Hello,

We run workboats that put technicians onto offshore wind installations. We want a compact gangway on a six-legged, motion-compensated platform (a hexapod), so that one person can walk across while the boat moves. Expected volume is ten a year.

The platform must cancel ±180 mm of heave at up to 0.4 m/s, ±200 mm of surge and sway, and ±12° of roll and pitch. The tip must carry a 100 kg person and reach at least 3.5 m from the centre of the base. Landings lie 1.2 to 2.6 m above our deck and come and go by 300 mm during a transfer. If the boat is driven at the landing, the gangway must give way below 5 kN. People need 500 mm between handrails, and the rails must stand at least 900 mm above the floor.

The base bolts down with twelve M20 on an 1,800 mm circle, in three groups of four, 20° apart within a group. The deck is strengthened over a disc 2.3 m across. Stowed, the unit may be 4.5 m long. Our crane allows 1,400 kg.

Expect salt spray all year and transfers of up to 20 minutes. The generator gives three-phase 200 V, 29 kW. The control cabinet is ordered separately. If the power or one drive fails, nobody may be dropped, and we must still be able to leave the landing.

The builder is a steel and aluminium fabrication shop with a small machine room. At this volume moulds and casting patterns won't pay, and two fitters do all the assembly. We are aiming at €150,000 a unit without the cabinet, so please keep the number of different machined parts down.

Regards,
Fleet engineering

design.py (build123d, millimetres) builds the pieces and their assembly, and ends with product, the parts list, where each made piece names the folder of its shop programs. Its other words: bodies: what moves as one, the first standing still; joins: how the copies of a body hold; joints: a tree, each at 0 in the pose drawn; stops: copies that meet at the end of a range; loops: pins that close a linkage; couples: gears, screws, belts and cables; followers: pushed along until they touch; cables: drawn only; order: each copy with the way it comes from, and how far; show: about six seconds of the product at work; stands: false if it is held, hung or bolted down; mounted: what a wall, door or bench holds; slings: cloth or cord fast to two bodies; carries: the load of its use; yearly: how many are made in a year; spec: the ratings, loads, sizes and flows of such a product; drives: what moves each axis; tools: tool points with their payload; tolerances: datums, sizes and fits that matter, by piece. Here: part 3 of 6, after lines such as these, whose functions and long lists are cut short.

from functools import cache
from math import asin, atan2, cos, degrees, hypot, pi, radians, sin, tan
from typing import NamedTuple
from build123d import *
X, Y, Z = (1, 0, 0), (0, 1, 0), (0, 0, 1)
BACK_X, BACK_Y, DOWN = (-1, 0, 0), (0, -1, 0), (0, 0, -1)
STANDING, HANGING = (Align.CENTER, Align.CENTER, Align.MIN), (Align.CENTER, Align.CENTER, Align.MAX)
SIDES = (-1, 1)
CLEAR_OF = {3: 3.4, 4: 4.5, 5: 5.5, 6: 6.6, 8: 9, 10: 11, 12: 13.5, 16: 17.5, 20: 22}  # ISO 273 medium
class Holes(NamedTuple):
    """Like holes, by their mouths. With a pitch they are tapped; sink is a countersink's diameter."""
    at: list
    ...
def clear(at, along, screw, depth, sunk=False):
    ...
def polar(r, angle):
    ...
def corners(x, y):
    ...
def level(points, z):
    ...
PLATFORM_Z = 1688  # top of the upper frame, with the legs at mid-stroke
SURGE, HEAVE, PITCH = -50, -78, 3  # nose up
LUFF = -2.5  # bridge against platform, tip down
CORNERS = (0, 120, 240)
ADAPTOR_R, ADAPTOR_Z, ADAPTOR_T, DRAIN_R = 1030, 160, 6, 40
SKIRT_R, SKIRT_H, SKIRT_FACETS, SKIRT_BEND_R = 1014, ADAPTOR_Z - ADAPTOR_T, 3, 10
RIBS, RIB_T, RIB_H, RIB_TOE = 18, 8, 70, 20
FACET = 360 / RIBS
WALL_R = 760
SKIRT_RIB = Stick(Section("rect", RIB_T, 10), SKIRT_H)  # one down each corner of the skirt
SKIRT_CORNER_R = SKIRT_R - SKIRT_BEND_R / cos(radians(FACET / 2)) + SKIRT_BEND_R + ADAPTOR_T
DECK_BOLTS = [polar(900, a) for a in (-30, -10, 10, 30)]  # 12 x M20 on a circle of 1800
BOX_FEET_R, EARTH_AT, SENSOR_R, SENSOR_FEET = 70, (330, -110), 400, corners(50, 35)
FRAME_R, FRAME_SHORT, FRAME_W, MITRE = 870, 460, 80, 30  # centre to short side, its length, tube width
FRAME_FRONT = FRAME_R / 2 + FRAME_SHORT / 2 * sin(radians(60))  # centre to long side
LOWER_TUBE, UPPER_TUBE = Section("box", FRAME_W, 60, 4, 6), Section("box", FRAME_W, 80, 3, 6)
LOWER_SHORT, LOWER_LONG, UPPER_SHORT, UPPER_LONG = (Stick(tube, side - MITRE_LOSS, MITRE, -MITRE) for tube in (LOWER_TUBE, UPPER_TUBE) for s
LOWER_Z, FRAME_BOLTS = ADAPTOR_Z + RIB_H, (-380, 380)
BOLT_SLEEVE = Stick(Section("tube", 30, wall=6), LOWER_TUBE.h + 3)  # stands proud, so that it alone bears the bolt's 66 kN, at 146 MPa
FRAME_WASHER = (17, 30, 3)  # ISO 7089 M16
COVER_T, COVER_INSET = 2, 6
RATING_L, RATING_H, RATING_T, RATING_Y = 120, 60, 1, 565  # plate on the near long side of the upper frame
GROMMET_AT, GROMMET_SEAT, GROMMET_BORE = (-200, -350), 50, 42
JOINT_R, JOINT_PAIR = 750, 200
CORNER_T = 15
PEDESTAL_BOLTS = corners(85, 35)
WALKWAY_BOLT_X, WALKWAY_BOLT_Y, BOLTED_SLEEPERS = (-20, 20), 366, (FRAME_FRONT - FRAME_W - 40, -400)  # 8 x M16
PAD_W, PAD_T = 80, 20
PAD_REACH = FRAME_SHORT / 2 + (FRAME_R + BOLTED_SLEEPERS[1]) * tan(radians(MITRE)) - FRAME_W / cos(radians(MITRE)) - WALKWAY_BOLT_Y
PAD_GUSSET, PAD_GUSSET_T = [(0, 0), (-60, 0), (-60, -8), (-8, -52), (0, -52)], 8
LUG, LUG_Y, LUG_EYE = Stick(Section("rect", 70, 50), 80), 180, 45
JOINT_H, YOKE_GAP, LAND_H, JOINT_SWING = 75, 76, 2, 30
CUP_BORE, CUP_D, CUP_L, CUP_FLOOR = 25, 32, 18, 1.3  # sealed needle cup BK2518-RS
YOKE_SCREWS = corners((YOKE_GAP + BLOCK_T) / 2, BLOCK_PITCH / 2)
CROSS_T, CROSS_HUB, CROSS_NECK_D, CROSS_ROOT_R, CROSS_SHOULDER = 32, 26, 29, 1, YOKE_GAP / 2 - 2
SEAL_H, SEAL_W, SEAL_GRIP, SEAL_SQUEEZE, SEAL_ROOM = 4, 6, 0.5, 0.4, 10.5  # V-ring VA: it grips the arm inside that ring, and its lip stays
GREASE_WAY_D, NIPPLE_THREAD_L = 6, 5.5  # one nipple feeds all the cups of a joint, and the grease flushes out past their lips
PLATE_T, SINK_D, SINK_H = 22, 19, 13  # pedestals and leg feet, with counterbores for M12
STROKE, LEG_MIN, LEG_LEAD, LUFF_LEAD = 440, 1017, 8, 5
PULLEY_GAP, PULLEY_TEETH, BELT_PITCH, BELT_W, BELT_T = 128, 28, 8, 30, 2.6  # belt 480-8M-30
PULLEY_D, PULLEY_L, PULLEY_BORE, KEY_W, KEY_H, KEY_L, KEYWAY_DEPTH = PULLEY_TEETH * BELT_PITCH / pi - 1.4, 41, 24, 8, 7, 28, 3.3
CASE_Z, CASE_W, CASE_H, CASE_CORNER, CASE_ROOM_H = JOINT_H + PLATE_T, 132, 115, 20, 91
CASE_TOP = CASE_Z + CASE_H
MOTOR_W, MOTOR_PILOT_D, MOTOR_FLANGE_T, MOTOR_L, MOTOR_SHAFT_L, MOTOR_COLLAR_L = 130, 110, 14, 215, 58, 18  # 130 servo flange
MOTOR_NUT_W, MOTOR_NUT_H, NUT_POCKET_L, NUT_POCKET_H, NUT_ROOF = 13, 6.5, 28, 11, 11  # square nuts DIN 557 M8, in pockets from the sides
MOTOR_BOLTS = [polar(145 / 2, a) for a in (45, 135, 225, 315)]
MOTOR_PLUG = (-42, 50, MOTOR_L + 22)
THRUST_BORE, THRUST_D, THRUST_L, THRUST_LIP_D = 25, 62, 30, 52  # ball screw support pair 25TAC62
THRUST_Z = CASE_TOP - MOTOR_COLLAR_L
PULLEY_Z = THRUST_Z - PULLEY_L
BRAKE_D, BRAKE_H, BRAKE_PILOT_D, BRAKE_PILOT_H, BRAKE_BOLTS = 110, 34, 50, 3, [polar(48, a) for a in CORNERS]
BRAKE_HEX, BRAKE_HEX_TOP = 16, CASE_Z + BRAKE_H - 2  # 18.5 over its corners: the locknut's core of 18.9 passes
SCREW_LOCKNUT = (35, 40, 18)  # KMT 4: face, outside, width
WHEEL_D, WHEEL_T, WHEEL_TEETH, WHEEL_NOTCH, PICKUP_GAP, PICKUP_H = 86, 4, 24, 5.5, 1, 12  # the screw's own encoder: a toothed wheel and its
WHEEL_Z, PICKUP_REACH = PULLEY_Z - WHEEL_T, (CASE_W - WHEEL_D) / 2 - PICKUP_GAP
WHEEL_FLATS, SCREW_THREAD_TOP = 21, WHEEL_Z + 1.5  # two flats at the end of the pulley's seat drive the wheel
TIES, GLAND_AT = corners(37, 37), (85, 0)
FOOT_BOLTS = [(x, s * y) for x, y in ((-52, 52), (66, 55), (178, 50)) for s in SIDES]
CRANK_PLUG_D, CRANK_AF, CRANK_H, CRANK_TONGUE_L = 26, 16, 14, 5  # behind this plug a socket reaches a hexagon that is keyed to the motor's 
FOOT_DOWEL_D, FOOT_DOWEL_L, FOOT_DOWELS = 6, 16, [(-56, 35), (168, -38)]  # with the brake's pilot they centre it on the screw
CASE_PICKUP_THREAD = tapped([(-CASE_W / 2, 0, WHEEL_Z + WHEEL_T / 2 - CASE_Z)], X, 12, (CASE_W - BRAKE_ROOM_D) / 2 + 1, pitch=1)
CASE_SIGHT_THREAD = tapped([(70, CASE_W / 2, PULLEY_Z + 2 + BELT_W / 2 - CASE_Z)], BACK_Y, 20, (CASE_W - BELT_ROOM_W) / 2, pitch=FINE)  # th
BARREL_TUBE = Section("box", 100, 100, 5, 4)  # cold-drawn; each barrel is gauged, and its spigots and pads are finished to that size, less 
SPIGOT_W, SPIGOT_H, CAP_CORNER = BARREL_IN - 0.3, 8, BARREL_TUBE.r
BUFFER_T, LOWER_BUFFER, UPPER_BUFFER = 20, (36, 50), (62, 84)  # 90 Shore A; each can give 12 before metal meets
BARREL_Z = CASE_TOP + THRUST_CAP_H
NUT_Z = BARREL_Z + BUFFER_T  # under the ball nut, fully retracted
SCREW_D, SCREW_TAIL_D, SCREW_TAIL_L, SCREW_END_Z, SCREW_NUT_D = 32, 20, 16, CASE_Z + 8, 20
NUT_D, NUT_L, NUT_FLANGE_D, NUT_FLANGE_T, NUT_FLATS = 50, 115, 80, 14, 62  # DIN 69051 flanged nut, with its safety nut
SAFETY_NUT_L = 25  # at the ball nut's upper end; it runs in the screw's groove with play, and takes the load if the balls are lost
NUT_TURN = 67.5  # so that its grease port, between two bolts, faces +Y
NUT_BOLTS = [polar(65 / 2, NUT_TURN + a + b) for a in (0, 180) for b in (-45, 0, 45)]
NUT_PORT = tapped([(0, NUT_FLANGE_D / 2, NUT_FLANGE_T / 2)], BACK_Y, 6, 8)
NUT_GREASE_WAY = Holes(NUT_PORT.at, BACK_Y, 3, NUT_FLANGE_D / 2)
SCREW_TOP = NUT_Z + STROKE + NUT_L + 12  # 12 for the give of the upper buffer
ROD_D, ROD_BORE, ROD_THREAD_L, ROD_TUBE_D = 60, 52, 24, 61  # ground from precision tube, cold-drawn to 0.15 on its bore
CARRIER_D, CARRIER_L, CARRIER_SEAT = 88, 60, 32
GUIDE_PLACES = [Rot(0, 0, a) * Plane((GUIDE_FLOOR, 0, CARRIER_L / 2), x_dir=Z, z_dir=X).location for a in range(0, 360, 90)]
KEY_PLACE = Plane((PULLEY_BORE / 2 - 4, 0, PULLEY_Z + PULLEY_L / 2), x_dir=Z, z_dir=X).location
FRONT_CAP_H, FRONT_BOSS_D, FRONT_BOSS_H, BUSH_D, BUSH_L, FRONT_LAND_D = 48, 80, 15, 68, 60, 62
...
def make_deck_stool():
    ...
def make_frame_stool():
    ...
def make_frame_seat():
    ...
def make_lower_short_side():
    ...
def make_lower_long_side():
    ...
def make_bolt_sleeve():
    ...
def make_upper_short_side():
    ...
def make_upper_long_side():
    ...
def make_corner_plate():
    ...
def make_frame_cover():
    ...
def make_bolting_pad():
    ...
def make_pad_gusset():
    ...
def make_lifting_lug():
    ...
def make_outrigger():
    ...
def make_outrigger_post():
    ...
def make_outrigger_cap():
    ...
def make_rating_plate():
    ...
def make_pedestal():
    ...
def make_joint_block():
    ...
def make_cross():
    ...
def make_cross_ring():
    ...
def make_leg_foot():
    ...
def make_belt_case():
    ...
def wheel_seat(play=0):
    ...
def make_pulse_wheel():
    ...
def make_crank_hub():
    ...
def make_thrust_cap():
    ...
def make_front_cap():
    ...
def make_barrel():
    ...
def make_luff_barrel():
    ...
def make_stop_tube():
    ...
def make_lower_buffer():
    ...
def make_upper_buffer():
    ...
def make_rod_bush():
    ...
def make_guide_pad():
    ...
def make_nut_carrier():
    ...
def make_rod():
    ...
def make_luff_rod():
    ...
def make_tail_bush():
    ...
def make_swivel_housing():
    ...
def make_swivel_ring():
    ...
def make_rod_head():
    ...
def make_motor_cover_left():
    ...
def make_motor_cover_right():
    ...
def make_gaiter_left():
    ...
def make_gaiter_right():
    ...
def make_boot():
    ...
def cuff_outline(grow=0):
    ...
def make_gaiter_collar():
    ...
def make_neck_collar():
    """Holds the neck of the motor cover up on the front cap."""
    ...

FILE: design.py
def make_bumper_post():
    return sawn(BUMPER_POST, BUMPER_THREAD)


def make_reach_lug():
    return sawn(REACH_LUG, REACH_THREAD)


# ================================================================ bridge


def side_plate_blank():
    return oblong(BRIDGE_L, SIDE_Z[1] - SIDE_Z[0], 3)


def make_side_plate():
    return dressed_plate(side_plate_blank(), SIDE_T)


def make_chord():
    return sawn(CHORD, CHORD_THREADS, dressed=True)


def make_track():
    return sawn(TRACK, dressed=True)


def make_joist():
    return sawn(JOIST, *JOIST_HOLES)


def make_rack_bearer():
    return sawn(RACK_BEARER, *BEARER_HOLES)


def deck_blank():
    middle = BRIDGE_FROM + BRIDGE_L / 2
    with BuildSketch() as sketch:
        add(oblong(BRIDGE_L, 2 * BRIDGE_HALF, holes=[(x - middle, y, ACCESS_D) for x, y in JOIST_SCREWS + [(KEY_HOLE_X, s * ROLLER_BEAM_Y) for s in SIDES]]))
        with Locations(*[(SPANNER_SLOT_AT[0] - middle, s * SPANNER_SLOT_AT[1]) for s in SIDES]):
            SlotOverall(SPANNER_SLOT_L, SPANNER_SLOT_W, mode=Mode.SUBTRACT)
    return sketch.sketch


def make_bridge_floor():
    return dressed_plate(deck_blank(), DECK_T, DECK_GLAND_THREADS)


def make_stop_block():
    return sawn(STOP_BLOCK, STOP_THREADS)


def make_reach_vane():
    return sawn(VANE)


def make_tip_step():
    return folded(TIP, TIP_HOLES)


def tip_rib_blank():
    x, y = TIP.length / 2 - TIP.t, (TIP.height - TIP.t) / 2
    return outline([*corners(x, y)[:3], (x, 0)], TIP.r)


def make_tip_rib():
    return dressed_plate(tip_rib_blank(), TIP_RIB_T)


def make_range_lug():
    return sawn(RANGE_LUG, RANGE_THREAD)


def make_ramp():
    """A pan without a flange at its toe."""
    (start, full), relief = RAMP_TAPER, pan_relief(RAMP)
    with BuildPart() as part:
        extrude(Pos(RAMP_TOE, 0) * pan_section(RAMP, Plane.XZ, 2 * RAMP.length), RAMP.width / 2 - relief, both=True)
        split(bisect_by=Plane.YZ.offset(RAMP_TOE))
        extrude(pan_section(RAMP, Plane.YZ.offset(start), RAMP.width), RAMP.length / 2 - relief - start, dir=X)
        extrude(Plane.XZ * outline([(start, -RAMP_TAPER_H), (start, -RAMP.height), (full, -RAMP.height)]), RAMP.width, both=True, mode=Mode.SUBTRACT)
        drill(*RAMP_HOLES)
    return part.part


def ramp_lug_blank():
    with BuildSketch() as sketch:
        Circle(RAMP_LUG_R)
        Rectangle(BRIDGE_FROM - RAMP_HINGE[0], 2 * RAMP_LUG_R, align=(Align.MIN, Align.CENTER))
    return sketch.sketch


def make_ramp_lug():
    return plate(ramp_lug_blank(), RAMP_LUG_T, RAMP_LUG_HOLE)


def make_toe_bar():
    """From the top edge of the ramp's toe."""
    with BuildPart() as part:
        raised(Pos(TOE_W / 2 - TOE_NOSE, 0) * oblong(TOE_W, TOE_L), -TOE_T, 0)
        Box(TOE_W, TOE_L, RAMP.t, align=(Align.MIN, Align.CENTER, Align.MAX), mode=Mode.SUBTRACT)
        split(bisect_by=Plane(Pos(-TOE_NOSE, 0, -TOE_LIP) * Rot(0, TOE_BEVEL, 0)))
        drill(TOE_THREADS)
    return part.part


def wheel_arm_blank():
    """It lies against the end of the toe bar, and runs on inside the ramp's flange."""
    (start, full), under = (x - RAMP_TOE for x in RAMP_TAPER), -RAMP.t - RAMP.r
    with BuildSketch() as sketch:
        Polygon((-TOE_NOSE, -TOE_LIP), (full, -RAMP.height), (WHEEL_ARM_L, -RAMP.height), (WHEEL_ARM_L, under), (start - 1, under), (start - 1, 0),
                *(tuple(RAMP_AXLE + polar(WHEEL_ARM_R, a))[:2] for a in (75, 210)), align=None)
        with Locations(RAMP_AXLE):
            Circle(WHEEL_ARM_R)
    return sketch.sketch


def make_wheel_arm():
    return plate(wheel_arm_blank(), WHEEL_ARM_T, WHEEL_ARM_THREAD)


def make_ramp_wheel():
    return revolved(ring_profile(RAMP_LUG_HOLE.d, RAMP_WHEEL_D, 0, RAMP_WHEEL_W))


def make_bridge_rail():
    return sawn(BRIDGE_RAIL, dressed=True)


def make_bridge_post():
    return sawn(BRIDGE_POST)


def make_post_stub():
    return sawn(POST_STUB)


def make_bridge_long_bar():
    return sawn(BRIDGE_LONG_BAR)


def make_bridge_short_bar():
    return sawn(BRIDGE_SHORT_BAR)


def make_strut():
    return sawn(STRUT)


def strut_web_blank():
    return outline([(x - STRUT_X, z - WEB_Z[0]) for x, z in WEB_OUTLINE])


def make_strut_web():
    return plate(strut_web_blank(), WEB_T)


def hoop_ear_blank():
    with BuildSketch() as sketch:
        Circle(EAR_R)
        Rectangle(2 * EAR_R, EAR_R, align=(Align.CENTER, Align.MAX), mode=Mode.SUBTRACT)
    return sketch.sketch


def make_hoop_ear():
    return plate(hoop_ear_blank(), WEB_T)


def make_hoop_bar():
    return sawn(HOOP_BAR, Holes([(HOOP_BAR.length, -RAIL.w, 0)], Y, HOOP_D, 2 * RAIL.w))


def make_hoop():
    with BuildPart() as part:
        with BuildLine() as path:
            FilletPolyline(*[(x - HOOP[0][0], y - HOOP[0][1]) for x, y in HOOP], radius=HOOP_BEND_R)
        sweep(Plane.YZ * annulus(HOOP_D - 2 * HOOP_WALL, HOOP_D), path.wire())
    return part.part


def board_outline():
    return oblong(BOARD_L, BOARD_W, 3)


def make_brake_board():
    return plate(board_outline(), BOARD_T, Holes(level(BOARD_SCREWS, 0), Z, BOARD_HOLE_D, BOARD_T), Holes([(*FUSE_AT, 0)], Z, FUSE_HOLE_D, BOARD_T))


# ================================================================ bought parts

CAP_HEAD = {3: (5.5, 2.5), 4: (7, 3), 5: (8.5, 4), 6: (10, 5), 8: (13, 6), 10: (16, 8), 12: (18, 10), 16: (24, 14)}  # ISO 4762: head, key
HEX_HEAD = {6: (10, 4, 5.2), 8: (13, 5.3, 6.8), 10: (16, 6.4, 8.4), 12: (18, 7.5, 10.8), 16: (24, 10, 14.8), 20: (30, 12.5, 18)}  # across flats, ISO 4017 head, ISO 4032 nut


@cache
def cap_screw(d, length):
    head, key = CAP_HEAD[d]
    with BuildPart() as part:
        rod(d, -length, 0)
        rod(head, 0, d)
        raised(hexagon(key), d / 2, d, Mode.SUBTRACT)
    return part.part


def sunk_screw(d, length):
    with BuildPart() as part:
        revolve(half_section([(d, -length), (d, -0.62 * d), (2.24 * d, 0)], solid=True), Axis.Z)
        raised(hexagon(2 * d / 3), -d / 3, 0, Mode.SUBTRACT)
    return part.part


def hex_bolt(d, length):
    with BuildPart() as part:
        rod(d, -length, 0)
        raised(hexagon(HEX_HEAD[d][0]), 0, HEX_HEAD[d][1])
    return part.part


def hex_nut(d):
    with BuildPart() as part:
        raised(hexagon(HEX_HEAD[d][0]), 0, HEX_HEAD[d][2])
        bore(d, 0, HEX_HEAD[d][2])
    return part.part


def stud(d, length):
    with BuildPart() as part:
        rod(d, -length, 0)
    return part.part


def dowel(d, length):
    return revolved([(0.8 * d, 0), (d, d / 10), (d, length - d / 10), (0.8 * d, length)], solid=True)  # ISO 2338 m6


def make_motor_nut():
    return plate(oblong(MOTOR_NUT_W, MOTOR_NUT_W, holes=[(0, 0, 8)]), MOTOR_NUT_H)


def washer(inner, outer, t):
    return plate(annulus(inner, outer), t)


def locknut(d, face, outer, t):
    with BuildPart() as part:  # DIN 981
        revolve(half_section([(d, 0), (face, 0), (outer, -2), (outer, -t), (d, -t)]), Axis.Z)
        with PolarLocations(outer / 2, 4):
            Box(4, 4, t, align=HANGING, mode=Mode.SUBTRACT)
    return part.part


@cache
def bearing_rings(inner, outer, width):
    """Inner and outer ring, with the ball track as a rib between them."""
    mid, track = (inner + outer) / 2 - 3, (outer - inner) / 6
    rib = lambda gap: [(mid + gap, 0), (mid + gap, width / 4 - gap / 2), (mid + track + gap, width / 4 - gap / 2), (mid + track + gap, 3 * width / 4 + gap / 2), (mid + gap, 3 * width / 4 + gap / 2), (mid + gap, width)]
    return revolved([(inner, 0), *rib(0), (inner, width)]), revolved([(outer, 0), *rib(0.1), (outer, width)])


def make_needle_cup():
    inside, outside = CUP_BORE + 0.02, CUP_D + 0.04  # the drawn shell is tight in its seat
    return revolved([(inside, CUP_L - CUP_FLOOR), (inside, 0), (outside, 0), (outside, CUP_L)], solid=True)


def make_pivot_bush():
    return revolved(PIVOT_BUSH)


def make_eye_ball():
    with BuildPart() as part:
        Sphere(BALL_D / 2)
        Box(BALL_SEAT_D, BALL_SEAT_D, BALL_W, mode=Mode.INTERSECT)
        bore(PIVOT_D, -BALL_W, BALL_W)
    return part.part


def make_eye_race():
    with BuildPart() as part:
        Cylinder(BALL_SEAT_D / 2 + 0.02, BALL_RACE_W)  # tight in its seat
        Sphere(BALL_D / 2 + 0.02, mode=Mode.SUBTRACT)
    return part.part


def make_ball_screw():
    """Its thread is drawn plain; the brake's hub sits on the hexagon."""
    with BuildPart() as part:
        revolve(half_section([(BRAKE_HEX - 2, SCREW_END_Z), (SCREW_NUT_D, SCREW_END_Z + 3), (SCREW_NUT_D, BRAKE_HEX_TOP)], solid=True), Axis.Z)
        raised(hexagon(BRAKE_HEX), SCREW_END_Z, BRAKE_HEX_TOP, Mode.INTERSECT)
        rod(SCREW_NUT_D, BRAKE_HEX_TOP, SCREW_THREAD_TOP)
        raised(wheel_seat(), SCREW_THREAD_TOP, PULLEY_Z + 1)
        rod(PULLEY_BORE, PULLEY_Z + 1, THRUST_Z + 1)
        rod(THRUST_BORE, THRUST_Z + 1, THRUST_Z + THRUST_L)
        rod(SCREW_D, THRUST_Z + THRUST_L, SCREW_TOP)
        rod(SCREW_TAIL_D, SCREW_TOP, SCREW_TOP + SCREW_TAIL_L)
        bore(8, SCREW_TOP - 2, SCREW_TOP + SCREW_TAIL_L)
        add(KEY_PLACE * make_key(), mode=Mode.SUBTRACT)
    return part.part


@cache
def make_key():
    with BuildPart() as part:  # DIN 6885 A
        with BuildSketch():
            SlotOverall(KEY_L, KEY_W)
        extrude(amount=KEY_H)
    return part.part


def make_ball_nut():
    with BuildPart() as part:
        rod(NUT_FLANGE_D, 0, NUT_FLANGE_T)
        Box(NUT_FLANGE_D, NUT_FLATS, NUT_FLANGE_T, rotation=(0, 0, NUT_TURN), align=STANDING, mode=Mode.INTERSECT)
        rod(NUT_D, NUT_FLANGE_T, NUT_L - SAFETY_NUT_L)
        rod(NUT_D - 2, NUT_L - SAFETY_NUT_L, NUT_L)
        bore(SCREW_D + 0.1, 0, NUT_L)
        drill(clear(level(NUT_BOLTS, 0), Z, 8, NUT_FLANGE_T), NUT_PORT, NUT_GREASE_WAY)
    return part.part


def make_pulley():
    rim = 1.5
    with BuildPart() as part:
        with BuildSketch(Plane.XY.offset(rim)):
            Circle(PULLEY_D / 2)
            with PolarLocations(PULLEY_D / 2 - 0.6, PULLEY_TEETH):
                RegularPolygon(2.8, 6, mode=Mode.SUBTRACT)
        extrude(amount=BELT_W + 1)
        for z in (0, rim + BELT_W + 1):
            rod(PULLEY_D + 6, z, z + rim)
        rod(38, 0, PULLEY_L)
        bore(PULLEY_BORE, 0, PULLEY_L)
        Box(PULLEY_BORE / 2 + KEYWAY_DEPTH, KEY_W, PULLEY_L, align=(Align.MIN, Align.CENTER, Align.MIN), mode=Mode.SUBTRACT)
    return part.part


def make_belt():
    with BuildPart() as part:  # its teeth are left off
        with BuildSketch():
            with Locations((PULLEY_GAP / 2, 0)):
                SlotCenterToCenter(PULLEY_GAP, PULLEY_D + 2 * BELT_T)
                SlotCenterToCenter(PULLEY_GAP, PULLEY_D, mode=Mode.SUBTRACT)
        extrude(amount=BELT_W)
    return part.part


def make_servo_case():
    """Flange, stator, brake housing and encoder cap, with two angled plugs."""
    plug_x, plug_y, plug_z = MOTOR_PLUG
    with BuildPart() as part:
        rod(MOTOR_PILOT_D - 0.05, -6, 0)
        for start, end, shrink in ((0, 160, 0), (160, 163, 4), (163, MOTOR_L, 0)):
            raised(oblong(MOTOR_W - shrink, MOTOR_W - shrink, 12), start, end)
        with Locations(*level(corners(MOTOR_W / 2, MOTOR_W / 2), MOTOR_FLANGE_T)):
            Box(48, 48, MOTOR_L, align=STANDING, mode=Mode.SUBTRACT)
        rod(70, MOTOR_L, MOTOR_L + 36)
        with Locations(*[(0, s * plug_y, MOTOR_L) for s in SIDES]):
            Box(26, 26, plug_z - MOTOR_L + 13, align=STANDING)
        with Locations(*[Plane((0, s * plug_y, plug_z), z_dir=BACK_X) for s in SIDES]):
            Cylinder(12, -plug_x, align=STANDING)
        bore(30.1, -6, MOTOR_L - 10)
        bore(72, 39.9, 150.1)
        drill(clear(level(MOTOR_BOLTS, 0), Z, 8, MOTOR_FLANGE_T))
    return part.part


def make_servo_rotor():
    with BuildPart() as part:
        rod(PULLEY_BORE, -MOTOR_SHAFT_L, -MOTOR_COLLAR_L)
        rod(30, -MOTOR_COLLAR_L, MOTOR_L - 12)
        rod(70, 40, 150)
        add(Pos(0, 0, -CASE_TOP) * KEY_PLACE * make_key())
        bore(8, -MOTOR_SHAFT_L, 19 - MOTOR_SHAFT_L)
    return part.part


def make_brake_body():
    pilot, under = BRAKE_PILOT_D - 0.04, 0.5 - BRAKE_PILOT_H
    with BuildPart() as part:
        revolve(half_section([(34, under), (pilot, under), (pilot, 0), (BRAKE_D, 0), (BRAKE_D, BRAKE_H), (46, BRAKE_H), (46, 29), (86, 29), (86, 21), (34, 21)]), Axis.Z)
        drill(clear(level(BRAKE_BOLTS, 0), Z, 5, BRAKE_H))
    return part.part


def make_brake_disc():
    top = BRAKE_HEX_TOP - CASE_Z - 1
    with BuildPart() as part:
        rod(32.6, 12, top)
        rod(84.6, 21.2, 28.8)
        raised(hexagon(BRAKE_HEX + 0.05), 0, top, Mode.SUBTRACT)
        drill(Holes([(0, 0, top)], DOWN, BRAKE_HEX - 1, 3, sink=SCREW_NUT_D))
    return part.part


def make_pulse_sensor():
    """Its collar bears on z = 0, and its lead leaves sideways."""
    with BuildPart() as part:
        rod(12, -PICKUP_REACH, PICKUP_H)
        raised(hexagon(17), 0, 4)
    return part.part


def screw_plug(d, length, head_t, key):
    with BuildPart() as part:
        revolve(half_section([(d, -length), (d, 0), (d + 5, 0), (d + 5, head_t)], solid=True), Axis.Z)
        raised(hexagon(key), head_t - 0.7 * key, head_t, Mode.SUBTRACT)
    return part.part


def make_nut_nipple():
    with BuildPart() as part:  # DIN 3405, with a funnel for a pointed nozzle
        rod(6, -NIPPLE_THREAD_L, 0)
        raised(hexagon(7), 0, 3)
        drill(Holes([(0, 0, 3)], DOWN, 2, 3 + NIPPLE_THREAD_L, sink=5))
    return part.part


def make_joint_nipple():
    with BuildPart() as part:  # DIN 71412 C; its head points along X
        rod(6, -NIPPLE_THREAD_L, 0)
        raised(hexagon(9), 0, 13)
        add(revolved([(4.8, 0), (4.8, 9), (6.5, 11), (4.5, 14)], solid=True).moved(Pos(0, 0, 9) * Rot(0, 90, 0)))
        bore(2, -NIPPLE_THREAD_L, 9)
    return part.part


def v_ring(shaft):
    """Its lip presses on z = 0."""
    inner, outer = shaft - 2 * SEAL_GRIP, shaft + 2 * SEAL_H
    return revolved([(inner, -SEAL_W), (outer, -SEAL_W), (outer, -SEAL_W / 2), (shaft + 3, -SEAL_W / 2), (outer + 1, -0.6), (outer, SEAL_SQUEEZE), (inner, -2.2)])


def make_gland():
    with BuildPart() as part:
        revolve(half_section([(12, -8), (12, 5.5), (16.7, 5.5), (16.7, 17), (12, 22)], solid=True), Axis.Z)
        raised(hexagon(15), 0, 3.5)
        bore(6, -8, 22)
    return part.part


def proximity_switch(wall):
    """Locked by its nut on z = 0; its face stays just inside a wall of that thickness."""
    with BuildPart() as part:
        rod(12, 0.5 - wall, 16)
        raised(hexagon(17), 0, 4)
        rod(9, 16, 22)
    return part.part


def breather(length):
    with BuildPart() as part:
        revolve(half_section([(12, -length), (12, 0), (14, 0), (14, 6), (9, 8)], solid=True), Axis.Z)
        raised(hexagon(17), 0, 4)
        bore(8, -length, 5)
    return part.part


def make_wiper():
    lip = ROD_D - 2 * WIPER_SQUEEZE
    return revolved([(lip, WIPER_H), (lip, WIPER_H - 2), (ROD_D + 3, 0), (WIPER_GROOVE_D, 0), (WIPER_GROOVE_D, WIPER_GROOVE_W), (WIPER_LIP_D, WIPER_GROOVE_W), (ROD_D + 2, WIPER_H)])


def band(inside, outside):
    with BuildPart() as part:
        raised(outside, 0, BAND_W)
        raised(inside, 0, BAND_W, Mode.SUBTRACT)
    return part.part


def make_hem_band():
    loop = lambda grow: Pos(PULLEY_GAP / 2, 0) * oblong(PULLEY_GAP + CASE_W + 2 * grow, CASE_W + 2 * grow, CASE_CORNER + grow)
    return band(loop(CLOTH_T), loop(CLOTH_T + BAND_T))


def make_cuff_band():
    return band(cuff_outline(CLOTH_T), cuff_outline(CLOTH_T + BAND_T))


def grommet(sheet, ways):
    lip = GROMMET_SEAT + 8
    with BuildPart() as part:
        revolve(half_section([(lip, 2), (lip, 0), (GROMMET_SEAT, 0), (GROMMET_SEAT, -sheet), (lip, -sheet), (lip, -sheet - 2)], solid=True), Axis.Z)
        for x, y, d in ways:
            bore(d, -sheet - 2, 2, (x, y))
    return part.part


def end_cap(width, inside):
    with BuildPart() as part:
        raised(oblong(width, width, 2), 0, CAP_T)
        raised(oblong(inside, inside), -2 * CAP_T, 0)
    return part.part

def eyebolt(d, shank, collar):
    with BuildPart() as part:  # DIN 580
        revolve(half_section([(d, -shank), (d, 0), (collar, 0), (0.9 * collar, 0.3 * collar)], solid=True), Axis.Z)
        with Locations((0, 0, 0.9 * collar)):
            Torus(0.7 * collar, 0.2 * collar, rotation=(90, 0, 0))
    return part.part


def make_lamp():
    with BuildPart() as part:
        revolve(half_section([(20, -12), (20, 0), (30, 0), (30, 45), (60, 50), (60, 120)], solid=True), Axis.Z)
        fillet(part.edges().sort_by(Axis.Z)[-1], 14)
    return part.part


def make_mat_box():
    return plate(oblong(STOP_BOX_W, STOP_BOX_W, 8), STOP_BOX_H, clear(level(STOP_BOX_SCREWS, 0), Z, 4, STOP_BOX_H))


def make_stop_station():
    with BuildPart() as part:
        add(make_mat_box())
        rod(22, STOP_BOX_H, STOP_BOX_H + 14)
        rod(40, STOP_BOX_H + 14, STOP_BOX_H + STOP_BUTTON_H)
    return part.part


def safety_mat(length, width):
    """Both ends are moulded as ramps."""
    half = [(length / 2, 0), (length / 2, 2), (length / 2 - SAFETY_MAT_BEVEL, SAFETY_MAT_T)]
    with BuildPart() as part:  # its studs are left off
        extrude(Plane.XZ * outline(half + [(-x, z) for x, z in half[::-1]]), width / 2, both=True)
    return part.part


def make_safety_edge():
    with BuildPart() as part:
        Box(EDGE_L, EDGE_W, EDGE_T, align=(Align.MIN, Align.CENTER, Align.MAX))
        fillet(part.edges().filter_by(Axis.X).group_by(Axis.Z)[0], EDGE_T - 3)
    return part.part


def make_range_sensor():
    """It hangs by its stem, and its window looks along X."""
    with BuildPart() as part:
        revolve(half_section([(RANGE_D - 6, -RANGE_L), (RANGE_D, 3 - RANGE_L), (RANGE_D, 0), (20, 0), (20, RANGE_LUG.section.h)], solid=True), Axis.Z)
        with Locations((RANGE_D / 2, 0, 30 - RANGE_L)):
            Box(6, RANGE_D, 40, mode=Mode.SUBTRACT)
    return part.part


def make_cable_reel():
    with BuildPart() as part:
        raised(oblong(REEL_D + 40, 40, 5, [(x, y, CLEAR_OF[6]) for x, y in REEL_SCREWS]), 0, REEL_FOOT_T)
        rod(REEL_D, REEL_FOOT_T, REEL_H)
        with Locations(Plane(REEL_OUTLET, z_dir=BACK_X), *[Plane(inlet, z_dir=X) for inlet in REEL_INLETS]):
            Cylinder(7, 5, align=STANDING)
    return part.part


def make_gearmotor_case():
    with BuildPart() as part:
        rod(GEARBOX_PILOT_D - 0.05, 0, 3)
        rod(GEARBOX_W, -GEARBOX_L, 0)
        rod(CLUTCH_D, -GEARBOX_L - CLUTCH_L, -GEARBOX_L)
        raised(oblong(GEARBOX_W, GEARBOX_W, 8), 30 - GEARMOTOR_L, -GEARBOX_L - CLUTCH_L)
        rod(64, -GEARMOTOR_L, 30 - GEARMOTOR_L)
        with Locations(Plane((0, 0, GEARMOTOR_PLUG[2]), z_dir=BACK_X)):
            Cylinder(12, -GEARMOTOR_PLUG[0], align=STANDING)
        bore(25.1, -40, 3)
        bore(40.2, -30.1, -19.9)
        drill(GEARBOX_THREADS)
    return part.part


def make_gearmotor_shaft():
    seat = PINION_SEAT
    with BuildPart() as part:
        rod(25, -39, seat)
        rod(40, -30, -20)
        rod(PINION_BORE, seat, seat + PINION_W - 1)
        with Locations((0, 0, seat + 2)):
            Box(PINION_BORE / 2 + 2.5, 6, PINION_W - 4, align=(Align.MIN, Align.CENTER, Align.MIN))  # key
        bore(8, seat, seat + PINION_W)
    return part.part


def make_pinion():
    with BuildPart() as part:
        raised(annulus(PINION_BORE, PINION_D - 0.2), 0, PINION_W)
        Box(PINION_BORE / 2 + 2.8, 6, PINION_W, align=(Align.MIN, Align.CENTER, Align.MIN), mode=Mode.SUBTRACT)
    return part.part


def make_rack():
    with BuildPart() as part:
        with Locations((RACK_X[0], 0, 0)):
            Box(RACK_X[1] - RACK_X[0], RACK_W, RACK_H, align=(Align.MIN, Align.CENTER, Align.MAX))
        drill(RACK_THREADS)
    return part.part


def make_bumper():
    return revolved([(8, -20), (8, 0), (BUMPER_D, 0), (BUMPER_D, BUMPER_L - 4), (BUMPER_D - 8, BUMPER_L)], solid=True)


def make_fender():
    with BuildPart() as part:
        with BuildSketch(Plane.XZ) as sketch:
            Polygon((0, -TIP.height), (FENDER_W, -TIP.height), (FENDER_W, MAT_T), (0, MAT_T), align=None)
            fillet(sketch.vertices().group_by(Axis.X)[-1], 20)
        extrude(amount=TIP.width / 2, both=True)
        drill(FENDER_THREADS)
    return part.part


def shoulder_screw(length):
    with BuildPart() as part:  # ISO 7379, its origin at the shoulder
        revolve(half_section([(10, -16), (10, 0), (RAMP_PIN_D, 0), (RAMP_PIN_D, length), (18, length), (18, length + 9)], solid=True), Axis.Z)
        raised(hexagon(6), length + 4, length + 9, Mode.SUBTRACT)
    return part.part


def make_junction_box():
    inner = BOX_W - 2 * BOX_WALL
    with BuildPart() as part:
        raised(oblong(BOX_W, BOX_W, 10), 0, BOX_H)
        raised(outline([p for x, y in corners(inner / 2, inner / 2) for p in [(x, y * 0.85), (x * 0.85, y)][::1 if x * y > 0 else -1]]), BOX_WALL, BOX_H, Mode.SUBTRACT)
        with Locations(*[(BOARD_AT[0] + x, BOARD_AT[1] + y, BOX_WALL) for x, y in BOARD_SCREWS]):
            Cylinder(3.5, BOARD_POST_H, align=STANDING)
        with Locations(*level(TERMINAL_SCREWS, BOX_WALL)):
            Cylinder(7, TERMINAL_POST_H, align=STANDING)
        with Locations(*ENTRY_PLACES):
            Box(ENTRY_L - 40, ENTRY_H - 16, BOX_WALL, align=HANGING, mode=Mode.SUBTRACT)
        with Locations(*SOCKET_PLACES):
            Box(112, 35, BOX_WALL, align=HANGING, mode=Mode.SUBTRACT)
        drill(clear(level(BOX_FEET, 0), Z, 6, BOX_WALL), *BOX_THREADS)
    return part.part


def make_box_lid():
    with BuildPart() as part:
        raised(oblong(BOX_W, BOX_W, 10), 0, BOX_LID_H)
        raised(oblong(BOX_W - 50, BOX_W - 50, 10), 0, BOX_LID_H - BOX_WALL, Mode.SUBTRACT)
        drill(clear(level(BOX_SCREWS, 0), Z, 6, BOX_LID_H))
    return part.part


def make_entry_plate():
    holes = [(x, 0, d) for x, d in zip(ENTRY_X, ENTRY_HOLES)] + [(x, y, CLEAR_OF[4]) for x, y in ENTRY_SCREWS]
    return plate(oblong(ENTRY_L, ENTRY_H, 4, holes), ENTRY_T)


def make_socket():
    with BuildPart() as part:
        raised(oblong(140, 43, 4, [(x, y, CLEAR_OF[4]) for x, y in SOCKET_SCREWS]), 0, ENTRY_T)
        raised(oblong(120, 43, 4), ENTRY_T, 29)
        raised(oblong(110, 34), 16, 29, Mode.SUBTRACT)
        raised(oblong(104, 33), -18, 0)
    return part.part


def make_terminal_strip():
    with BuildPart() as part:
        raised(oblong(35, TERMINAL_L, holes=[(0, s * TERMINAL_PITCH / 2, CLEAR_OF[5]) for s in SIDES]), 0, 4)
        raised(oblong(TERMINAL_W, TERMINAL_ROW), 4, TERMINAL_H)  # forty blocks as one
    return part.part


def make_distributor():
    with BuildPart() as part:
        raised(oblong(32, HUB_L, 4, [(x, y, CLEAR_OF[4]) for x, y in HUB_SCREWS]), 0, HUB_EAR)
        raised(oblong(32, HUB_PITCH - 16, 4), HUB_EAR, HUB_H - 10)
        for y, d in HUB_PORTS:
            with Locations((0, y)):
                Cylinder(d / 2, HUB_H, align=STANDING)
    return part.part


def make_motion_sensor():
    with BuildPart() as part:
        raised(oblong(SENSOR_L, SENSOR_W, 6, [(x, y, CLEAR_OF[6]) for x, y in SENSOR_FEET]), 0, SENSOR_FLANGE)
        raised(oblong(SENSOR_L - 40, SENSOR_W, 6), SENSOR_FLANGE, SENSOR_H)
        with Locations(Plane((0, 0, SENSOR_H / 2), z_dir=BACK_X)):
            Cylinder(9, SENSOR_L / 2, align=STANDING)
    return part.part


# ================================================================ places

HERE, FLIP, QUARTER = Location(), Rot(180, 0, 0), Rot(0, 0, 90)


def frame(origin, x, z):
    return Plane(origin, x_dir=x, z_dir=z).location


def upright(y):
    """A side elevation: X along, Y up, Z toward the near side."""
    return frame((0, y, 0), X, BACK_Y)


def heading(x, y, angle):
    return Pos(x, y) * Rot(0, 0, angle)


def spot(place, *point):
    return (place * Pos(*point)).position


def way(place, direction):
    return spot(place, *direction) - place.position


def spots(points, z=0, turn=HERE):
    return [Pos(x, y, z) * turn for x, y in points]


def within(places, inner):
    return [place * spot_ for place in places for spot_ in inner]


def each(piece, places, inner=(HERE,)):
    return [place * piece for place in within(places, inner)]


def platform_at(surge=0, sway=0, heave=0, roll=0, pitch=0, yaw=0):
    return Pos(surge, sway, PLATFORM_Z + heave) * Rot(roll, -pitch, yaw)


def upper_corners(platform):
    return [platform * Rot(0, 0, a + 60) * Pos(JOINT_R, 0, -COVER_T - UPPER_TUBE.h - CORNER_T) * FLIP for a in CORNERS]


def leg_ends(platform):
    """The fixed yokes of each leg: their X is the pivot, and their plates lie toward -Z."""
    upper, yoke = upper_corners(platform), lambda s: Pos(0, s * JOINT_PAIR / 2, PLATE_T + JOINT_H)
    return [(corner * yoke(s) * Rot(0, 0, 180), upper[k if s > 0 else k - 1] * yoke(s)) for k, corner in enumerate(LOWER_CORNERS) for s in SIDES]


def ring_sides(z, short):
    stick, apothem, turn = (LOWER_SHORT, FRAME_R, 0) if short else (LOWER_LONG, FRAME_FRONT, 60)
    return [Rot(0, 0, a + turn) * Pos(apothem - FRAME_W / 2, -stick.length / 2, z) * QUARTER for a in CORNERS]


class Leg:
    def __init__(self, base_yoke, top_yoke):
        low, high = base_yoke.position, top_yoke.position
        self.length, z = (high - low).length, (high - low).normalized()
        first, last = way(base_yoke, X), way(top_yoke, X)
        second, third = z.cross(first).normalized(), z.cross(last).normalized()
        self.case, self.head = frame(low, second.cross(z), z), frame(high, third, z)
        self.top = self.case * Pos(0, 0, self.length)
        self.crosses = [frame(low, first, first.cross(second)), frame(high, last, last.cross(third))]
        self.yokes = [base_yoke, self.case * QUARTER * FLIP, self.head, top_yoke]


THIRDS = [Rot(0, 0, a) for a in CORNERS]
PLATFORM = platform_at(surge=SURGE, heave=HEAVE, pitch=PITCH)
CRADLE = PLATFORM * Pos(PIVOT_X, 0, PIVOT_Z) * Rot(0, -LUFF, 0)
BRIDGE = CRADLE * Pos(0, BRIDGE_Y, 0)
LOWER_CORNERS = within(THIRDS, [Pos(JOINT_R, 0, LOWER_Z + LOWER_TUBE.h + CORNER_T)])
UPPER_CORNERS = upper_corners(PLATFORM)
PEDESTALS = LOWER_CORNERS + UPPER_CORNERS
UPPER_RING = PLATFORM * Rot(0, 0, 60)
FRAME_SEATS = within(THIRDS, [Rot(0, 0, 60) * Pos(FRAME_FRONT - FRAME_W / 2, y) for y in FRAME_BOLTS])
ON_END = frame((0, 0, 0), Z, BACK_X)  # stands a sawn length up

LEGS = [Leg(*ends) for ends in leg_ends(PLATFORM)]
ANCHOR = PLATFORM * Pos(ANCHOR_AT[0], CYLINDER_Y, ANCHOR_AT[1])
APEX_PLACE = CRADLE * Pos(APEX[0], CYLINDER_Y, APEX[1])
LUFF_LINE = APEX_PLACE.position - ANCHOR.position
LUFF_CASE = frame(ANCHOR.position, LUFF_LINE.cross(Vector(Y)), LUFF_LINE)
EYE = LUFF_CASE * Pos(0, 0, LUFF_LINE.length)

# The six legs and the luffing cylinder share their pieces; the cylinder comes last in each list.
CASES = [leg.case for leg in LEGS] + [LUFF_CASE]
SCREW_TAILS = within(CASES, [Pos(0, 0, SCREW_TOP)])
PICKUPS = within(CASES, [Pos(0, 0, CASE_Z) * frame(CASE_PICKUP_THREAD.at[0], Y, BACK_X)])
TRAVELS = [leg.length - LEG_MIN for leg in LEGS] + [LUFF_LINE.length - LUFF_MIN]
NUTS = [case * Pos(0, 0, NUT_Z + travel) for case, travel in zip(CASES, TRAVELS)]
CARRIERS = within(NUTS, [Pos(0, 0, NUT_FLANGE_T)])
FRONTS = [case * Pos(0, 0, BARREL_Z + barrel.length) for case, barrel in zip(CASES, [BARREL] * 6 + [LUFF_BARREL])]
MOTORS = within(CASES, [Pos(PULLEY_GAP, 0, CASE_TOP)])
TOPS, HEADS = [leg.top for leg in LEGS], [leg.head for leg in LEGS]
YOKES = [yoke for leg in LEGS for yoke in leg.yokes] + [LUFF_CASE * QUARTER * FLIP]
BLOCK_PLACES = [Rot(0, 0, a) * frame((YOKE_GAP / 2, 0, 0), Y, X) for a in (0, 180)]
BLOCK_SCREWS = [place for yoke in YOKES for place in within([yoke], spots(YOKE_SCREWS, -JOINT_H - (HEAD_T if yoke in HEADS else PLATE_T - SINK_H), FLIP))]
SWITCHES = within(CASES, [frame((-BARREL_TUBE.h / 2, 0, z), Y, BACK_X) for z in SWITCH_Z])
CRANKS = within(CASES, [Pos(PULLEY_GAP, 0, PULLEY_Z) * FLIP])
ANCHOR_PLACE = ANCHOR * upright(ANCHOR_LUG_W / 2)
# The nipple of a cross points out between two blocks, toward the open side of the boot.
NIPPLES = [*(cross * Pos(0, 0, CROSS_T / 2) * Rot(0, 0, a) for leg in LEGS for cross, a in zip(leg.crosses, (45, 225))), ANCHOR_PLACE * frame(ANCHOR_NIPPLE_THREAD.at[0], BACK_X, Y)]

JUNCTION = Pos(0, 0, ADAPTOR_Z)
BOARD = JUNCTION * Pos(*BOARD_AT, BOX_WALL + BOARD_POST_H)
SENSOR = Pos(SENSOR_R, 0, ADAPTOR_Z)
TAIL = PLATFORM * Pos(TAIL_BOX_X, 0, SLEEPER_T)
TERMINALS = [JUNCTION * Pos(0, s * TERMINAL_Y, BOX_WALL + TERMINAL_POST_H) * QUARTER for s in SIDES]
HUB = TAIL * Pos(0, 0, -TAIL_BOX.t) * FLIP
EARTHS = [*within(THIRDS[1:], [Pos(*EARTH_AT, ADAPTOR_Z)]), PLATFORM * Pos(SLEEPER_X[3], BOND_Y, SLEEPER_T)]
GROMMETS = [PLATFORM * Pos(*GROMMET_AT), *within([TAIL], spots(TAIL_GROMMETS))]
PADS = [PLATFORM * Pos(x, s * WALKWAY_BOLT_Y, -COVER_T - PAD_T / 2) * (HERE if s > 0 else FLIP) * Pos(0, 0, -PAD_T / 2) for x in BOLTED_SLEEPERS for s in SIDES]
PAD_GUSSETS = [PLATFORM * Pos(0, 0, -COVER_T - PAD_T) * heading(x, s * y, s * angle) * upright(PAD_GUSSET_T / 2)
               for x, y, angle in ((FRAME_FRONT - FRAME_W, WALKWAY_BOLT_Y + 22, 0), (BOLTED_SLEEPERS[1], WALKWAY_BOLT_Y + PAD_REACH, 120)) for s in SIDES]
LUGS = [PLATFORM * Rot(0, 0, s * 60) * Pos(FRAME_R, -s * LUG_Y, -COVER_T - UPPER_TUBE.r - LUG.section.h / 2) for s in SIDES]
OUTRIGGER_PLACE = PLATFORM * Pos(0, 0, -COVER_T - UPPER_TUBE.h / 2) * heading(-FRAME_R, OUTRIGGER_Y, 180 + OUTRIGGER_SPLAY)
OUTRIGGER_POSTS = within([PLATFORM], spots(HOLD_DOWNS, OUTRIGGER_POST_Z))
RATING_PLATE = PLATFORM * Rot(0, 0, -120) * frame((FRAME_FRONT, RATING_Y, -COVER_T - UPPER_TUBE.h / 2), Y, X)
TAIL_BAR_PLACE = PLATFORM * Pos(TAIL_BAR_X, 0, TAIL_BAR_Z)
TAIL_EYES = within([TAIL_BAR_PLACE], spots([(0, s * TAIL_EYE_Y) for s in SIDES], TAIL_BAR.section.h / 2))
LAMP = TAIL_BAR_PLACE * frame((TAIL_BAR.section.w / 2, LAMP_Y, 0), Y, X)
STEP_PLACE = PLATFORM * Pos(*STEP_AT, BEAM_TOP)
PANELS = [PLATFORM * Pos(PANEL_X, 0, BEAM_TOP) * upright(s * BEAM_Y) for s in SIDES]
REAR_FEET = [PLATFORM * Pos(PANEL_X + x, s * BEAM_Y, BEAM_TOP) for s in SIDES for x in PANEL_POSTS]
STOP_PLATE = PLATFORM * frame((PANEL_X + PANEL_POSTS[1] - RAIL.w / 2, BEAM_Y, BEAM_TOP + MAT_BOX_Z), Y, BACK_X)
MAT_BOX = STOP_PLATE * Pos(0, 0, STOP_PLATE_T)
STOP_POSTS = [PLATFORM * Pos(PANEL_X + PANEL_POSTS[0], BEAM_Y, BEAM_TOP + STOP_BOX_Z), BRIDGE * Pos(RAIL_POSTS[-1], RAIL_Y, TIP_STOP_Z)]
STOP_BRACKETS = within(STOP_POSTS, [frame((-POST.w / 2, STOP_SEAT[2] + STOP_BOX_H + STOP_BUTTON_H - POST.w / 2, -STOP_SEAT[0]), Z, BACK_Y)])
STOP_STATIONS = within(STOP_BRACKETS, [Pos(STOP_SEAT)])
BRACKETS = [PLATFORM * frame((PIVOT_X, s * (BEAM_Y - BRACKET_W / 2), PIVOT_Z), (-s, 0, 0), (0, s, 0)) for s in SIDES]
BOSSES = [CRADLE * frame((0, s * BOSS_FACE, 0), X, (0, s, 0)) for s in SIDES]
PIVOT_PINS = [*within(BRACKETS, [Pos(0, 0, BRACKET_W)]), APEX_PLACE * upright(-APEX_GRIP / 2)]
GUSSET_SIDES = [CRADLE * upright(NEAR_OUT), CRADLE * upright(NEAR_IN + GUSSET_T)]
LOAD_AXLES = [BRIDGE * frame((x, s * (ROLLER_BEAM_Y + ROLLER_BEAM_T / 2), z), X, (0, s, 0)) for s in SIDES for x, z in LOAD_ROLLERS]
SIDE_AXLES = [BRIDGE * Pos(x, s * ROLLER_BEAM_Y, ROLLER_NOTCH_Z) for s in SIDES for x in SIDE_ROLLERS]
AXLES = LOAD_AXLES + SIDE_AXLES
SETTING_SLEEVES = within(LOAD_AXLES, [Pos(ECCENTRIC, 0)])
STAY_PLACE = CRADLE * upright(NEAR_IN) * heading(*APEX, -STAY_FALL)
REACH_LUG_PLACE = BRIDGE * Pos(REACH_X, DRIVE_Y + DRIVE_PLATE_T, JOIST_Z - VANE.section.h - REACH_GAP - DRIVE_PLATE_T / 2) * QUARTER
REACH_SWITCH = REACH_LUG_PLACE * Pos(REACH_THREAD.at[0]) * FLIP
REEL = BRIDGE * Pos(*REEL_AT, CRADLE_Z)
GEARMOTOR = BRIDGE * frame((DRIVE_X, DRIVE_Y, DRIVE_Z), X, Y)
BUMPERS = [BRIDGE * frame((x + s * BUMPER_L, STOP_Y, BUMPER_Z), Y, (-s, 0, 0)) for x, s in zip(BUMPER_X, (1, -1))]
BRIDGE_MID = BRIDGE_FROM + BRIDGE_L / 2
RAILS = [BRIDGE * upright(s * RAIL_Y) for s in SIDES]
BRIDGE_FEET = [BRIDGE * Pos(x, s * RAIL_Y, SIDE_Z[1]) for s in SIDES for x in BRIDGE_FEET_X]
RAIL_BOLT_PLACES = within(REAR_FEET, spots([(s * FOOT_PITCH / 2, 0) for s in SIDES], FOOT_T)) + within([BRIDGE], spots([(x, s * RAIL_Y) for s in SIDES for x in BRIDGE_BOLTS_X], RAIL_FOOT_TOP))
TIP_PLACE = BRIDGE * Pos(BRIDGE_TO + TIP.length / 2, 0, DECK_Z + DECK_T)
RANGE_SENSOR = TIP_PLACE * Pos(*RANGE_AT, -TIP.height)


def ramp_place():
    """The heel ramp hangs from its hinge until its wheels stand on their strips."""
    hinge = spot(PLATFORM.inverse() * BRIDGE, RAMP_HINGE[0], 0, RAMP_HINGE[1])
    back, down = RAMP_PIN[0] - RAMP_TOE - RAMP_AXLE.X, RAMP_PIN[1] - RAMP_AXLE.Y
    slope = degrees(asin((hinge.Z - STRIP_TOP - RAMP_WHEEL_D / 2) / hypot(back, down)) - atan2(down, back))
    return PLATFORM * Pos(hinge) * Rot(0, -slope, 0) * Pos(-RAMP_PIN[0], 0, -RAMP_PIN[1])


RAMP_PLACE = ramp_place()
RAMP_PINS = [RAMP_PLACE * frame((RAMP_PIN[0], s * RAMP.width / 2, RAMP_PIN[1]), X, (0, s, 0)) for s in SIDES]
TOE = RAMP_PLACE * Pos(RAMP_TOE, 0)
WHEEL_PINS = [TOE * frame((RAMP_AXLE.X, s * (TOE_L / 2 + WHEEL_ARM_T), RAMP_AXLE.Y), X, (0, s, 0)) for s in SIDES]
RAMP_WHEELS = within(WHEEL_PINS, [Pos(0, 0, RAMP_WASHER[2] + WHEEL_PIN_L / 2)])


def panel_loop(kind):
    """Where the members of a rear panel's eight-sided loop start, anticlockwise."""
    half, c, low, top = PANEL_L / 2, PANEL_CHAMFER, PANEL_BARS[0], PANEL_TOP
    return {"rail": [heading(half - c, top, 180)], "end": [heading(half, low + c, 90), heading(-half, top - c, 270)],
            "corner": [heading(half - c, low, 45), heading(half, top - c, 135), heading(c - half, top, 225), heading(-half, low + c, 315)],
            "stub": [Pos(half - c, low) * Rot(0, 180, 0), Pos(c - half, low)]}[kind]


if __name__ == "__main__":
    assembly = Compound(children=[
        # deck adaptor
        *each(make_adaptor_plate(), THIRDS, [Pos(0, 0, SKIRT_H)]),  # Adaptor plate
        *each(make_skirt(), [Rot(0, 0, a) for a in range(0, 360, 60)]),  # Skirt
        *each(make_ring_wall(), THIRDS, [Pos(0, 0, ADAPTOR_Z)]),  # Ring wall
        *each(make_rib(), [Rot(0, 0, k * FACET) for k in range(RIBS)], [Pos(WALL_R, 0, ADAPTOR_Z) * upright(RIB_T / 2)]),  # Rib
        *each(make_skirt_rib(), [Rot(0, 0, k * FACET) for k in range(RIBS)], [Pos(SKIRT_CORNER_R + SKIRT_RIB.section.h / 2, 0) * ON_END]),  # Skirt rib
        *each(make_frame_seat(), FRAME_SEATS, [Pos(0, 0, ADAPTOR_Z) * ON_END]),  # Frame seat
        *each(make_deck_stool(), THIRDS, spots(DECK_BOLTS, 0, ON_END)),  # Deck stool
        *each(make_frame_stool(), FRAME_SEATS, [ON_END]),  # Frame stool
        *each(hex_bolt(20, 40), THIRDS, spots(DECK_BOLTS, ADAPTOR_Z)),  # Deck bolt
        # frames and pedestals
        *each(make_lower_short_side(), ring_sides(LOWER_Z + LOWER_TUBE.h / 2, True)),  # Lower short side
        *each(make_lower_long_side(), ring_sides(LOWER_Z + LOWER_TUBE.h / 2, False)),  # Lower long side
        *each(make_bolt_sleeve(), FRAME_SEATS, [Pos(0, 0, LOWER_Z) * ON_END]),  # Bolt sleeve
        *each(washer(*FRAME_WASHER), FRAME_SEATS, [Pos(0, 0, LOWER_Z + BOLT_SLEEVE.length)]),  # Frame washer
        *each(hex_bolt(16, 160), FRAME_SEATS, [Pos(0, 0, LOWER_Z + BOLT_SLEEVE.length + FRAME_WASHER[2])]),  # Frame bolt
        *each(make_upper_short_side(), [UPPER_RING], ring_sides(-COVER_T - UPPER_TUBE.h / 2, True)),  # Upper short side
        *each(make_upper_long_side(), [UPPER_RING], ring_sides(-COVER_T - UPPER_TUBE.h / 2, False)),  # Upper long side
        PLATFORM * Pos(0, 0, -COVER_T) * make_frame_cover(),  # Frame cover-1
        *each(make_bolting_pad(), PADS),  # Bolting pad
        *each(make_pad_gusset(), PAD_GUSSETS),  # Pad gusset
        *each(make_lifting_lug(), LUGS),  # Lifting lug
        OUTRIGGER_PLACE * make_outrigger(),  # Outrigger-1

        OUTRIGGER_PLACE * heading(OUTRIGGER.length, 0, -OUTRIGGER_SPLAY) * frame((0, 0, 0), Y, X) * make_outrigger_cap(),  # Outrigger cap-1
        *each(make_outrigger_post(), OUTRIGGER_POSTS, [ON_END]),  # Outrigger post
        RATING_PLATE * make_rating_plate(),  # Rating plate-1
        *each(make_corner_plate(), PEDESTALS, [Pos(0, 0, -CORNER_T)]),  # Corner plate
        *each(make_pedestal(), PEDESTALS),  # Pedestal
        *each(cap_screw(12, 35), PEDESTALS, spots(PEDESTAL_BOLTS, PLATE_T)),  # Pedestal screw
        *each(make_boot(), PEDESTALS, [Pos(-BOOT_BACK, 0) * Rot(0, 0, -90)]),  # Boot
        # universal joints
        *each(make_cross(), [place for leg in LEGS for place in leg.crosses]),  # Cross
        *each(make_cross_ring(), within(YOKES[:-1], BLOCK_PLACES), [Pos(0, 0, CROSS_HUB - YOKE_GAP / 2)]),  # Cross ring
        *each(v_ring(CROSS_NECK_D), YOKES[:-1], BLOCK_PLACES),  # Cross seal
        *each(make_joint_nipple(), NIPPLES),  # Joint nipple
        *each(make_joint_block(), YOKES, BLOCK_PLACES),  # Joint block
        *each(make_needle_cup(), YOKES, BLOCK_PLACES),  # Needle cup
        *each(cap_screw(12, 30), BLOCK_SCREWS),  # Block screw
        # cylinders: case and drive
        *each(make_leg_foot(), CASES, [Pos(0, 0, JOINT_H)]),  # Leg foot
        *each(cap_screw(8, 40), CASES, spots(FOOT_BOLTS, JOINT_H, FLIP)),  # Foot screw
        *each(dowel(FOOT_DOWEL_D, FOOT_DOWEL_L), CASES, spots(FOOT_DOWELS, CASE_Z - FOOT_DOWEL_L / 2)),  # Foot dowel
        *each(make_gland(), [*within(CASES, spots([GLAND_AT], JOINT_H - LAND_H, FLIP)), *within([BRIDGE], spots(DECK_GLANDS, DECK_Z + DECK_T))]),  # Gland
        *each(make_brake_body(), CASES, [Pos(0, 0, CASE_Z)]),  # Brake body
        *each(make_brake_disc(), CASES, [Pos(0, 0, CASE_Z)]),  # Brake disc
        *each(cap_screw(5, 45), CASES, spots(BRAKE_BOLTS, CASE_Z + BRAKE_H)),  # Brake screw
        *each(make_belt_case(), CASES, [Pos(0, 0, CASE_Z)]),  # Belt case
        *each(make_servo_case(), MOTORS),  # Servo case
        *each(make_servo_rotor(), MOTORS),  # Servo rotor
        *each(cap_screw(8, 35), MOTORS, spots(MOTOR_BOLTS, MOTOR_FLANGE_T)),  # Motor screw
        *each(make_motor_nut(), MOTORS, spots(MOTOR_BOLTS, -NUT_ROOF - MOTOR_NUT_H)),  # Motor nut
        *each(hex_bolt(6, 20), MOTORS, [frame((-MOTOR_W / 2 - HEX_HEAD[6][1], 0, MOTOR_FLANGE_T / 2), Y, X)]),  # Jack screw
        *each(screw_plug(20, 10, 4, 10), CASES, [Pos(0, 0, CASE_Z) * frame(CASE_SIGHT_THREAD.at[0], X, Y)]),  # Sight plug
        *each(make_pulley(), CASES, spots([(0, 0), (PULLEY_GAP, 0)], PULLEY_Z)),  # Pulley
        *each(make_belt(), CASES, [Pos(0, 0, PULLEY_Z + 2)]),  # Belt
        *each(make_crank_hub(), CRANKS),  # Crank hub
        *each(cap_screw(8, 30), CRANKS, [Pos(0, 0, CRANK_H)]),  # Crank screw
        *each(screw_plug(CRANK_PLUG_D, 16, 4, 12), CASES, [Pos(PULLEY_GAP, 0, JOINT_H - LAND_H) * FLIP]),  # Crank plug
        *each(make_key(), CASES, [KEY_PLACE]),  # Key
        *each(make_pulse_wheel(), CASES, [Pos(0, 0, WHEEL_Z)]),  # Pulse wheel
        *each(make_pulse_sensor(), PICKUPS),  # Pulse sensor
        *each(locknut(SCREW_NUT_D, *SCREW_LOCKNUT), CASES, [Pos(0, 0, WHEEL_Z)]),  # Screw locknut
        *each(bearing_rings(THRUST_BORE, THRUST_D, THRUST_L)[0], CASES, [Pos(0, 0, THRUST_Z)]),  # Thrust inner ring
        *each(bearing_rings(THRUST_BORE, THRUST_D, THRUST_L)[1], CASES, [Pos(0, 0, THRUST_Z)]),  # Thrust outer ring
        *each(make_thrust_cap(), CASES, [Pos(0, 0, CASE_TOP)]),  # Thrust cap
        # cylinders: screw, rod and barrel
        *each(make_ball_screw(), CASES[:6]),  # Leg screw
        *each(make_ball_nut(), NUTS[:6]),  # Leg nut
        LUFF_CASE * make_ball_screw(),  # Luff screw-1
        NUTS[6] * make_ball_nut(),  # Luff nut-1
        *each(make_nut_nipple(), NUTS, [frame(NUT_PORT.at[0], X, Y)]),  # Nut nipple
        *each(make_tail_bush(), SCREW_TAILS),  # Tail bush
        *each(washer(*END_WASHER), SCREW_TAILS, [Pos(0, 0, SCREW_TAIL_L)]),  # Tail washer
        *each(cap_screw(8, 20), SCREW_TAILS, [Pos(0, 0, SCREW_TAIL_L + END_WASHER[2])]),  # Tail screw
        *each(make_nut_carrier(), CARRIERS),  # Nut carrier
        *each(cap_screw(8, 30), NUTS, spots(NUT_BOLTS, 0, FLIP)),  # Carrier screw
        *each(make_guide_pad(), CARRIERS, GUIDE_PLACES),  # Guide pad
        *each(make_rod(), NUTS[:6], [Pos(0, 0, ROD_Z)]),  # Rod
        NUTS[6] * Pos(0, 0, ROD_Z) * make_luff_rod(),  # Luff rod-1
        CARRIERS[6] * Pos(0, 0, CARRIER_L) * ON_END * make_stop_tube(),  # Stop tube-1
        *each(make_lower_buffer(), CASES, [Pos(0, 0, BARREL_Z)]),  # Lower buffer
        *each(make_upper_buffer(), FRONTS, [Pos(0, 0, -SPIGOT_H - BUFFER_T)]),  # Upper buffer
        *each(make_barrel(), CASES[:6], [Pos(0, 0, BARREL_Z) * ON_END]),  # Barrel
        LUFF_CASE * Pos(0, 0, BARREL_Z) * ON_END * make_luff_barrel(),  # Luff barrel-1
        *each(proximity_switch(BARREL_TUBE.wall), SWITCHES),  # Limit switch
        LUFF_CASE * frame((-BARREL_TUBE.h / 2, 0, LEVEL_SWITCH_Z), Y, BACK_X) * proximity_switch(BARREL_TUBE.wall),  # Level switch-1
        *each(breather(BARREL_TUBE.wall - 0.5), CASES, [frame((0, BARREL_TUBE.w / 2, BREATHER_Z), X, Y)]),  # Breather
        *each(screw_plug(12, BARREL_TUBE.wall - 0.5, 3, 6), CASES, [frame((0, BARREL_TUBE.w / 2, GREASE_Z), X, Y)]),  # Grease plug
        *each(make_front_cap(), FRONTS),  # Front cap
        FRONTS[6] * frame(FRONT_EYE_THREAD.at[0], Z, X) * eyebolt(8, 13, 20),  # Cylinder eyebolt-1
        *each(make_rod_bush(), FRONTS, [Pos(0, 0, -SPIGOT_H)]),  # Rod bush
        *each(make_wiper(), FRONTS, [Pos(0, 0, FRONT_CAP_H + FRONT_BOSS_H - WIPER_H)]),  # Wiper
        *each(stud(8, TIE_L), CASES[:6], spots(TIES, CASE_TOP - TIE_DEPTH + TIE_L)),  # Tie rod
        *each(stud(8, TIE_L + LUFF_EXTRA), CASES[6:], spots(TIES, CASE_TOP - TIE_DEPTH + TIE_L + LUFF_EXTRA)),  # Luff tie rod
        *each(hex_nut(8), FRONTS, spots(TIES, FRONT_CAP_H)),  # Tie nut
        # swivels and sleeves
        *each(make_swivel_housing(), TOPS),  # Swivel housing
        *each(bearing_rings(SWIVEL_BORE, SWIVEL_D, SWIVEL_L)[0], HEADS, [Pos(0, 0, SWIVEL_FOOT)]),  # Swivel inner ring
        *each(bearing_rings(SWIVEL_BORE, SWIVEL_D, SWIVEL_L)[1], TOPS, [Pos(0, 0, SWIVEL_FOOT)]),  # Swivel outer ring
        *each(locknut(SWIVEL_BORE, 38, 45, 7), HEADS, [Pos(0, 0, SWIVEL_FOOT)]),  # Swivel locknut
        *each(make_swivel_ring(), TOPS, [Pos(0, 0, ROD_TOP)]),  # Swivel ring
        *each(make_rod_head(), HEADS),  # Rod head
        *each(make_motor_cover_left(), CASES[:6]),  # Motor cover left
        *each(make_motor_cover_right(), CASES[:6]),  # Motor cover right
        *each(make_hem_band(), CASES[:6], [Pos(0, 0, JOINT_H + 5)]),  # Hem band
        *each(make_neck_collar(), FRONTS[:6], [Pos(0, 0, FRONT_CAP_H - COLLAR_T)]),  # Neck collar
        *each(make_gaiter_collar(), TOPS, [Pos(0, 0, HOUSING_END + 2)]),  # Gaiter collar
        *each(make_gaiter_left(), TOPS),  # Gaiter left
        *each(make_gaiter_right(), TOPS),  # Gaiter right
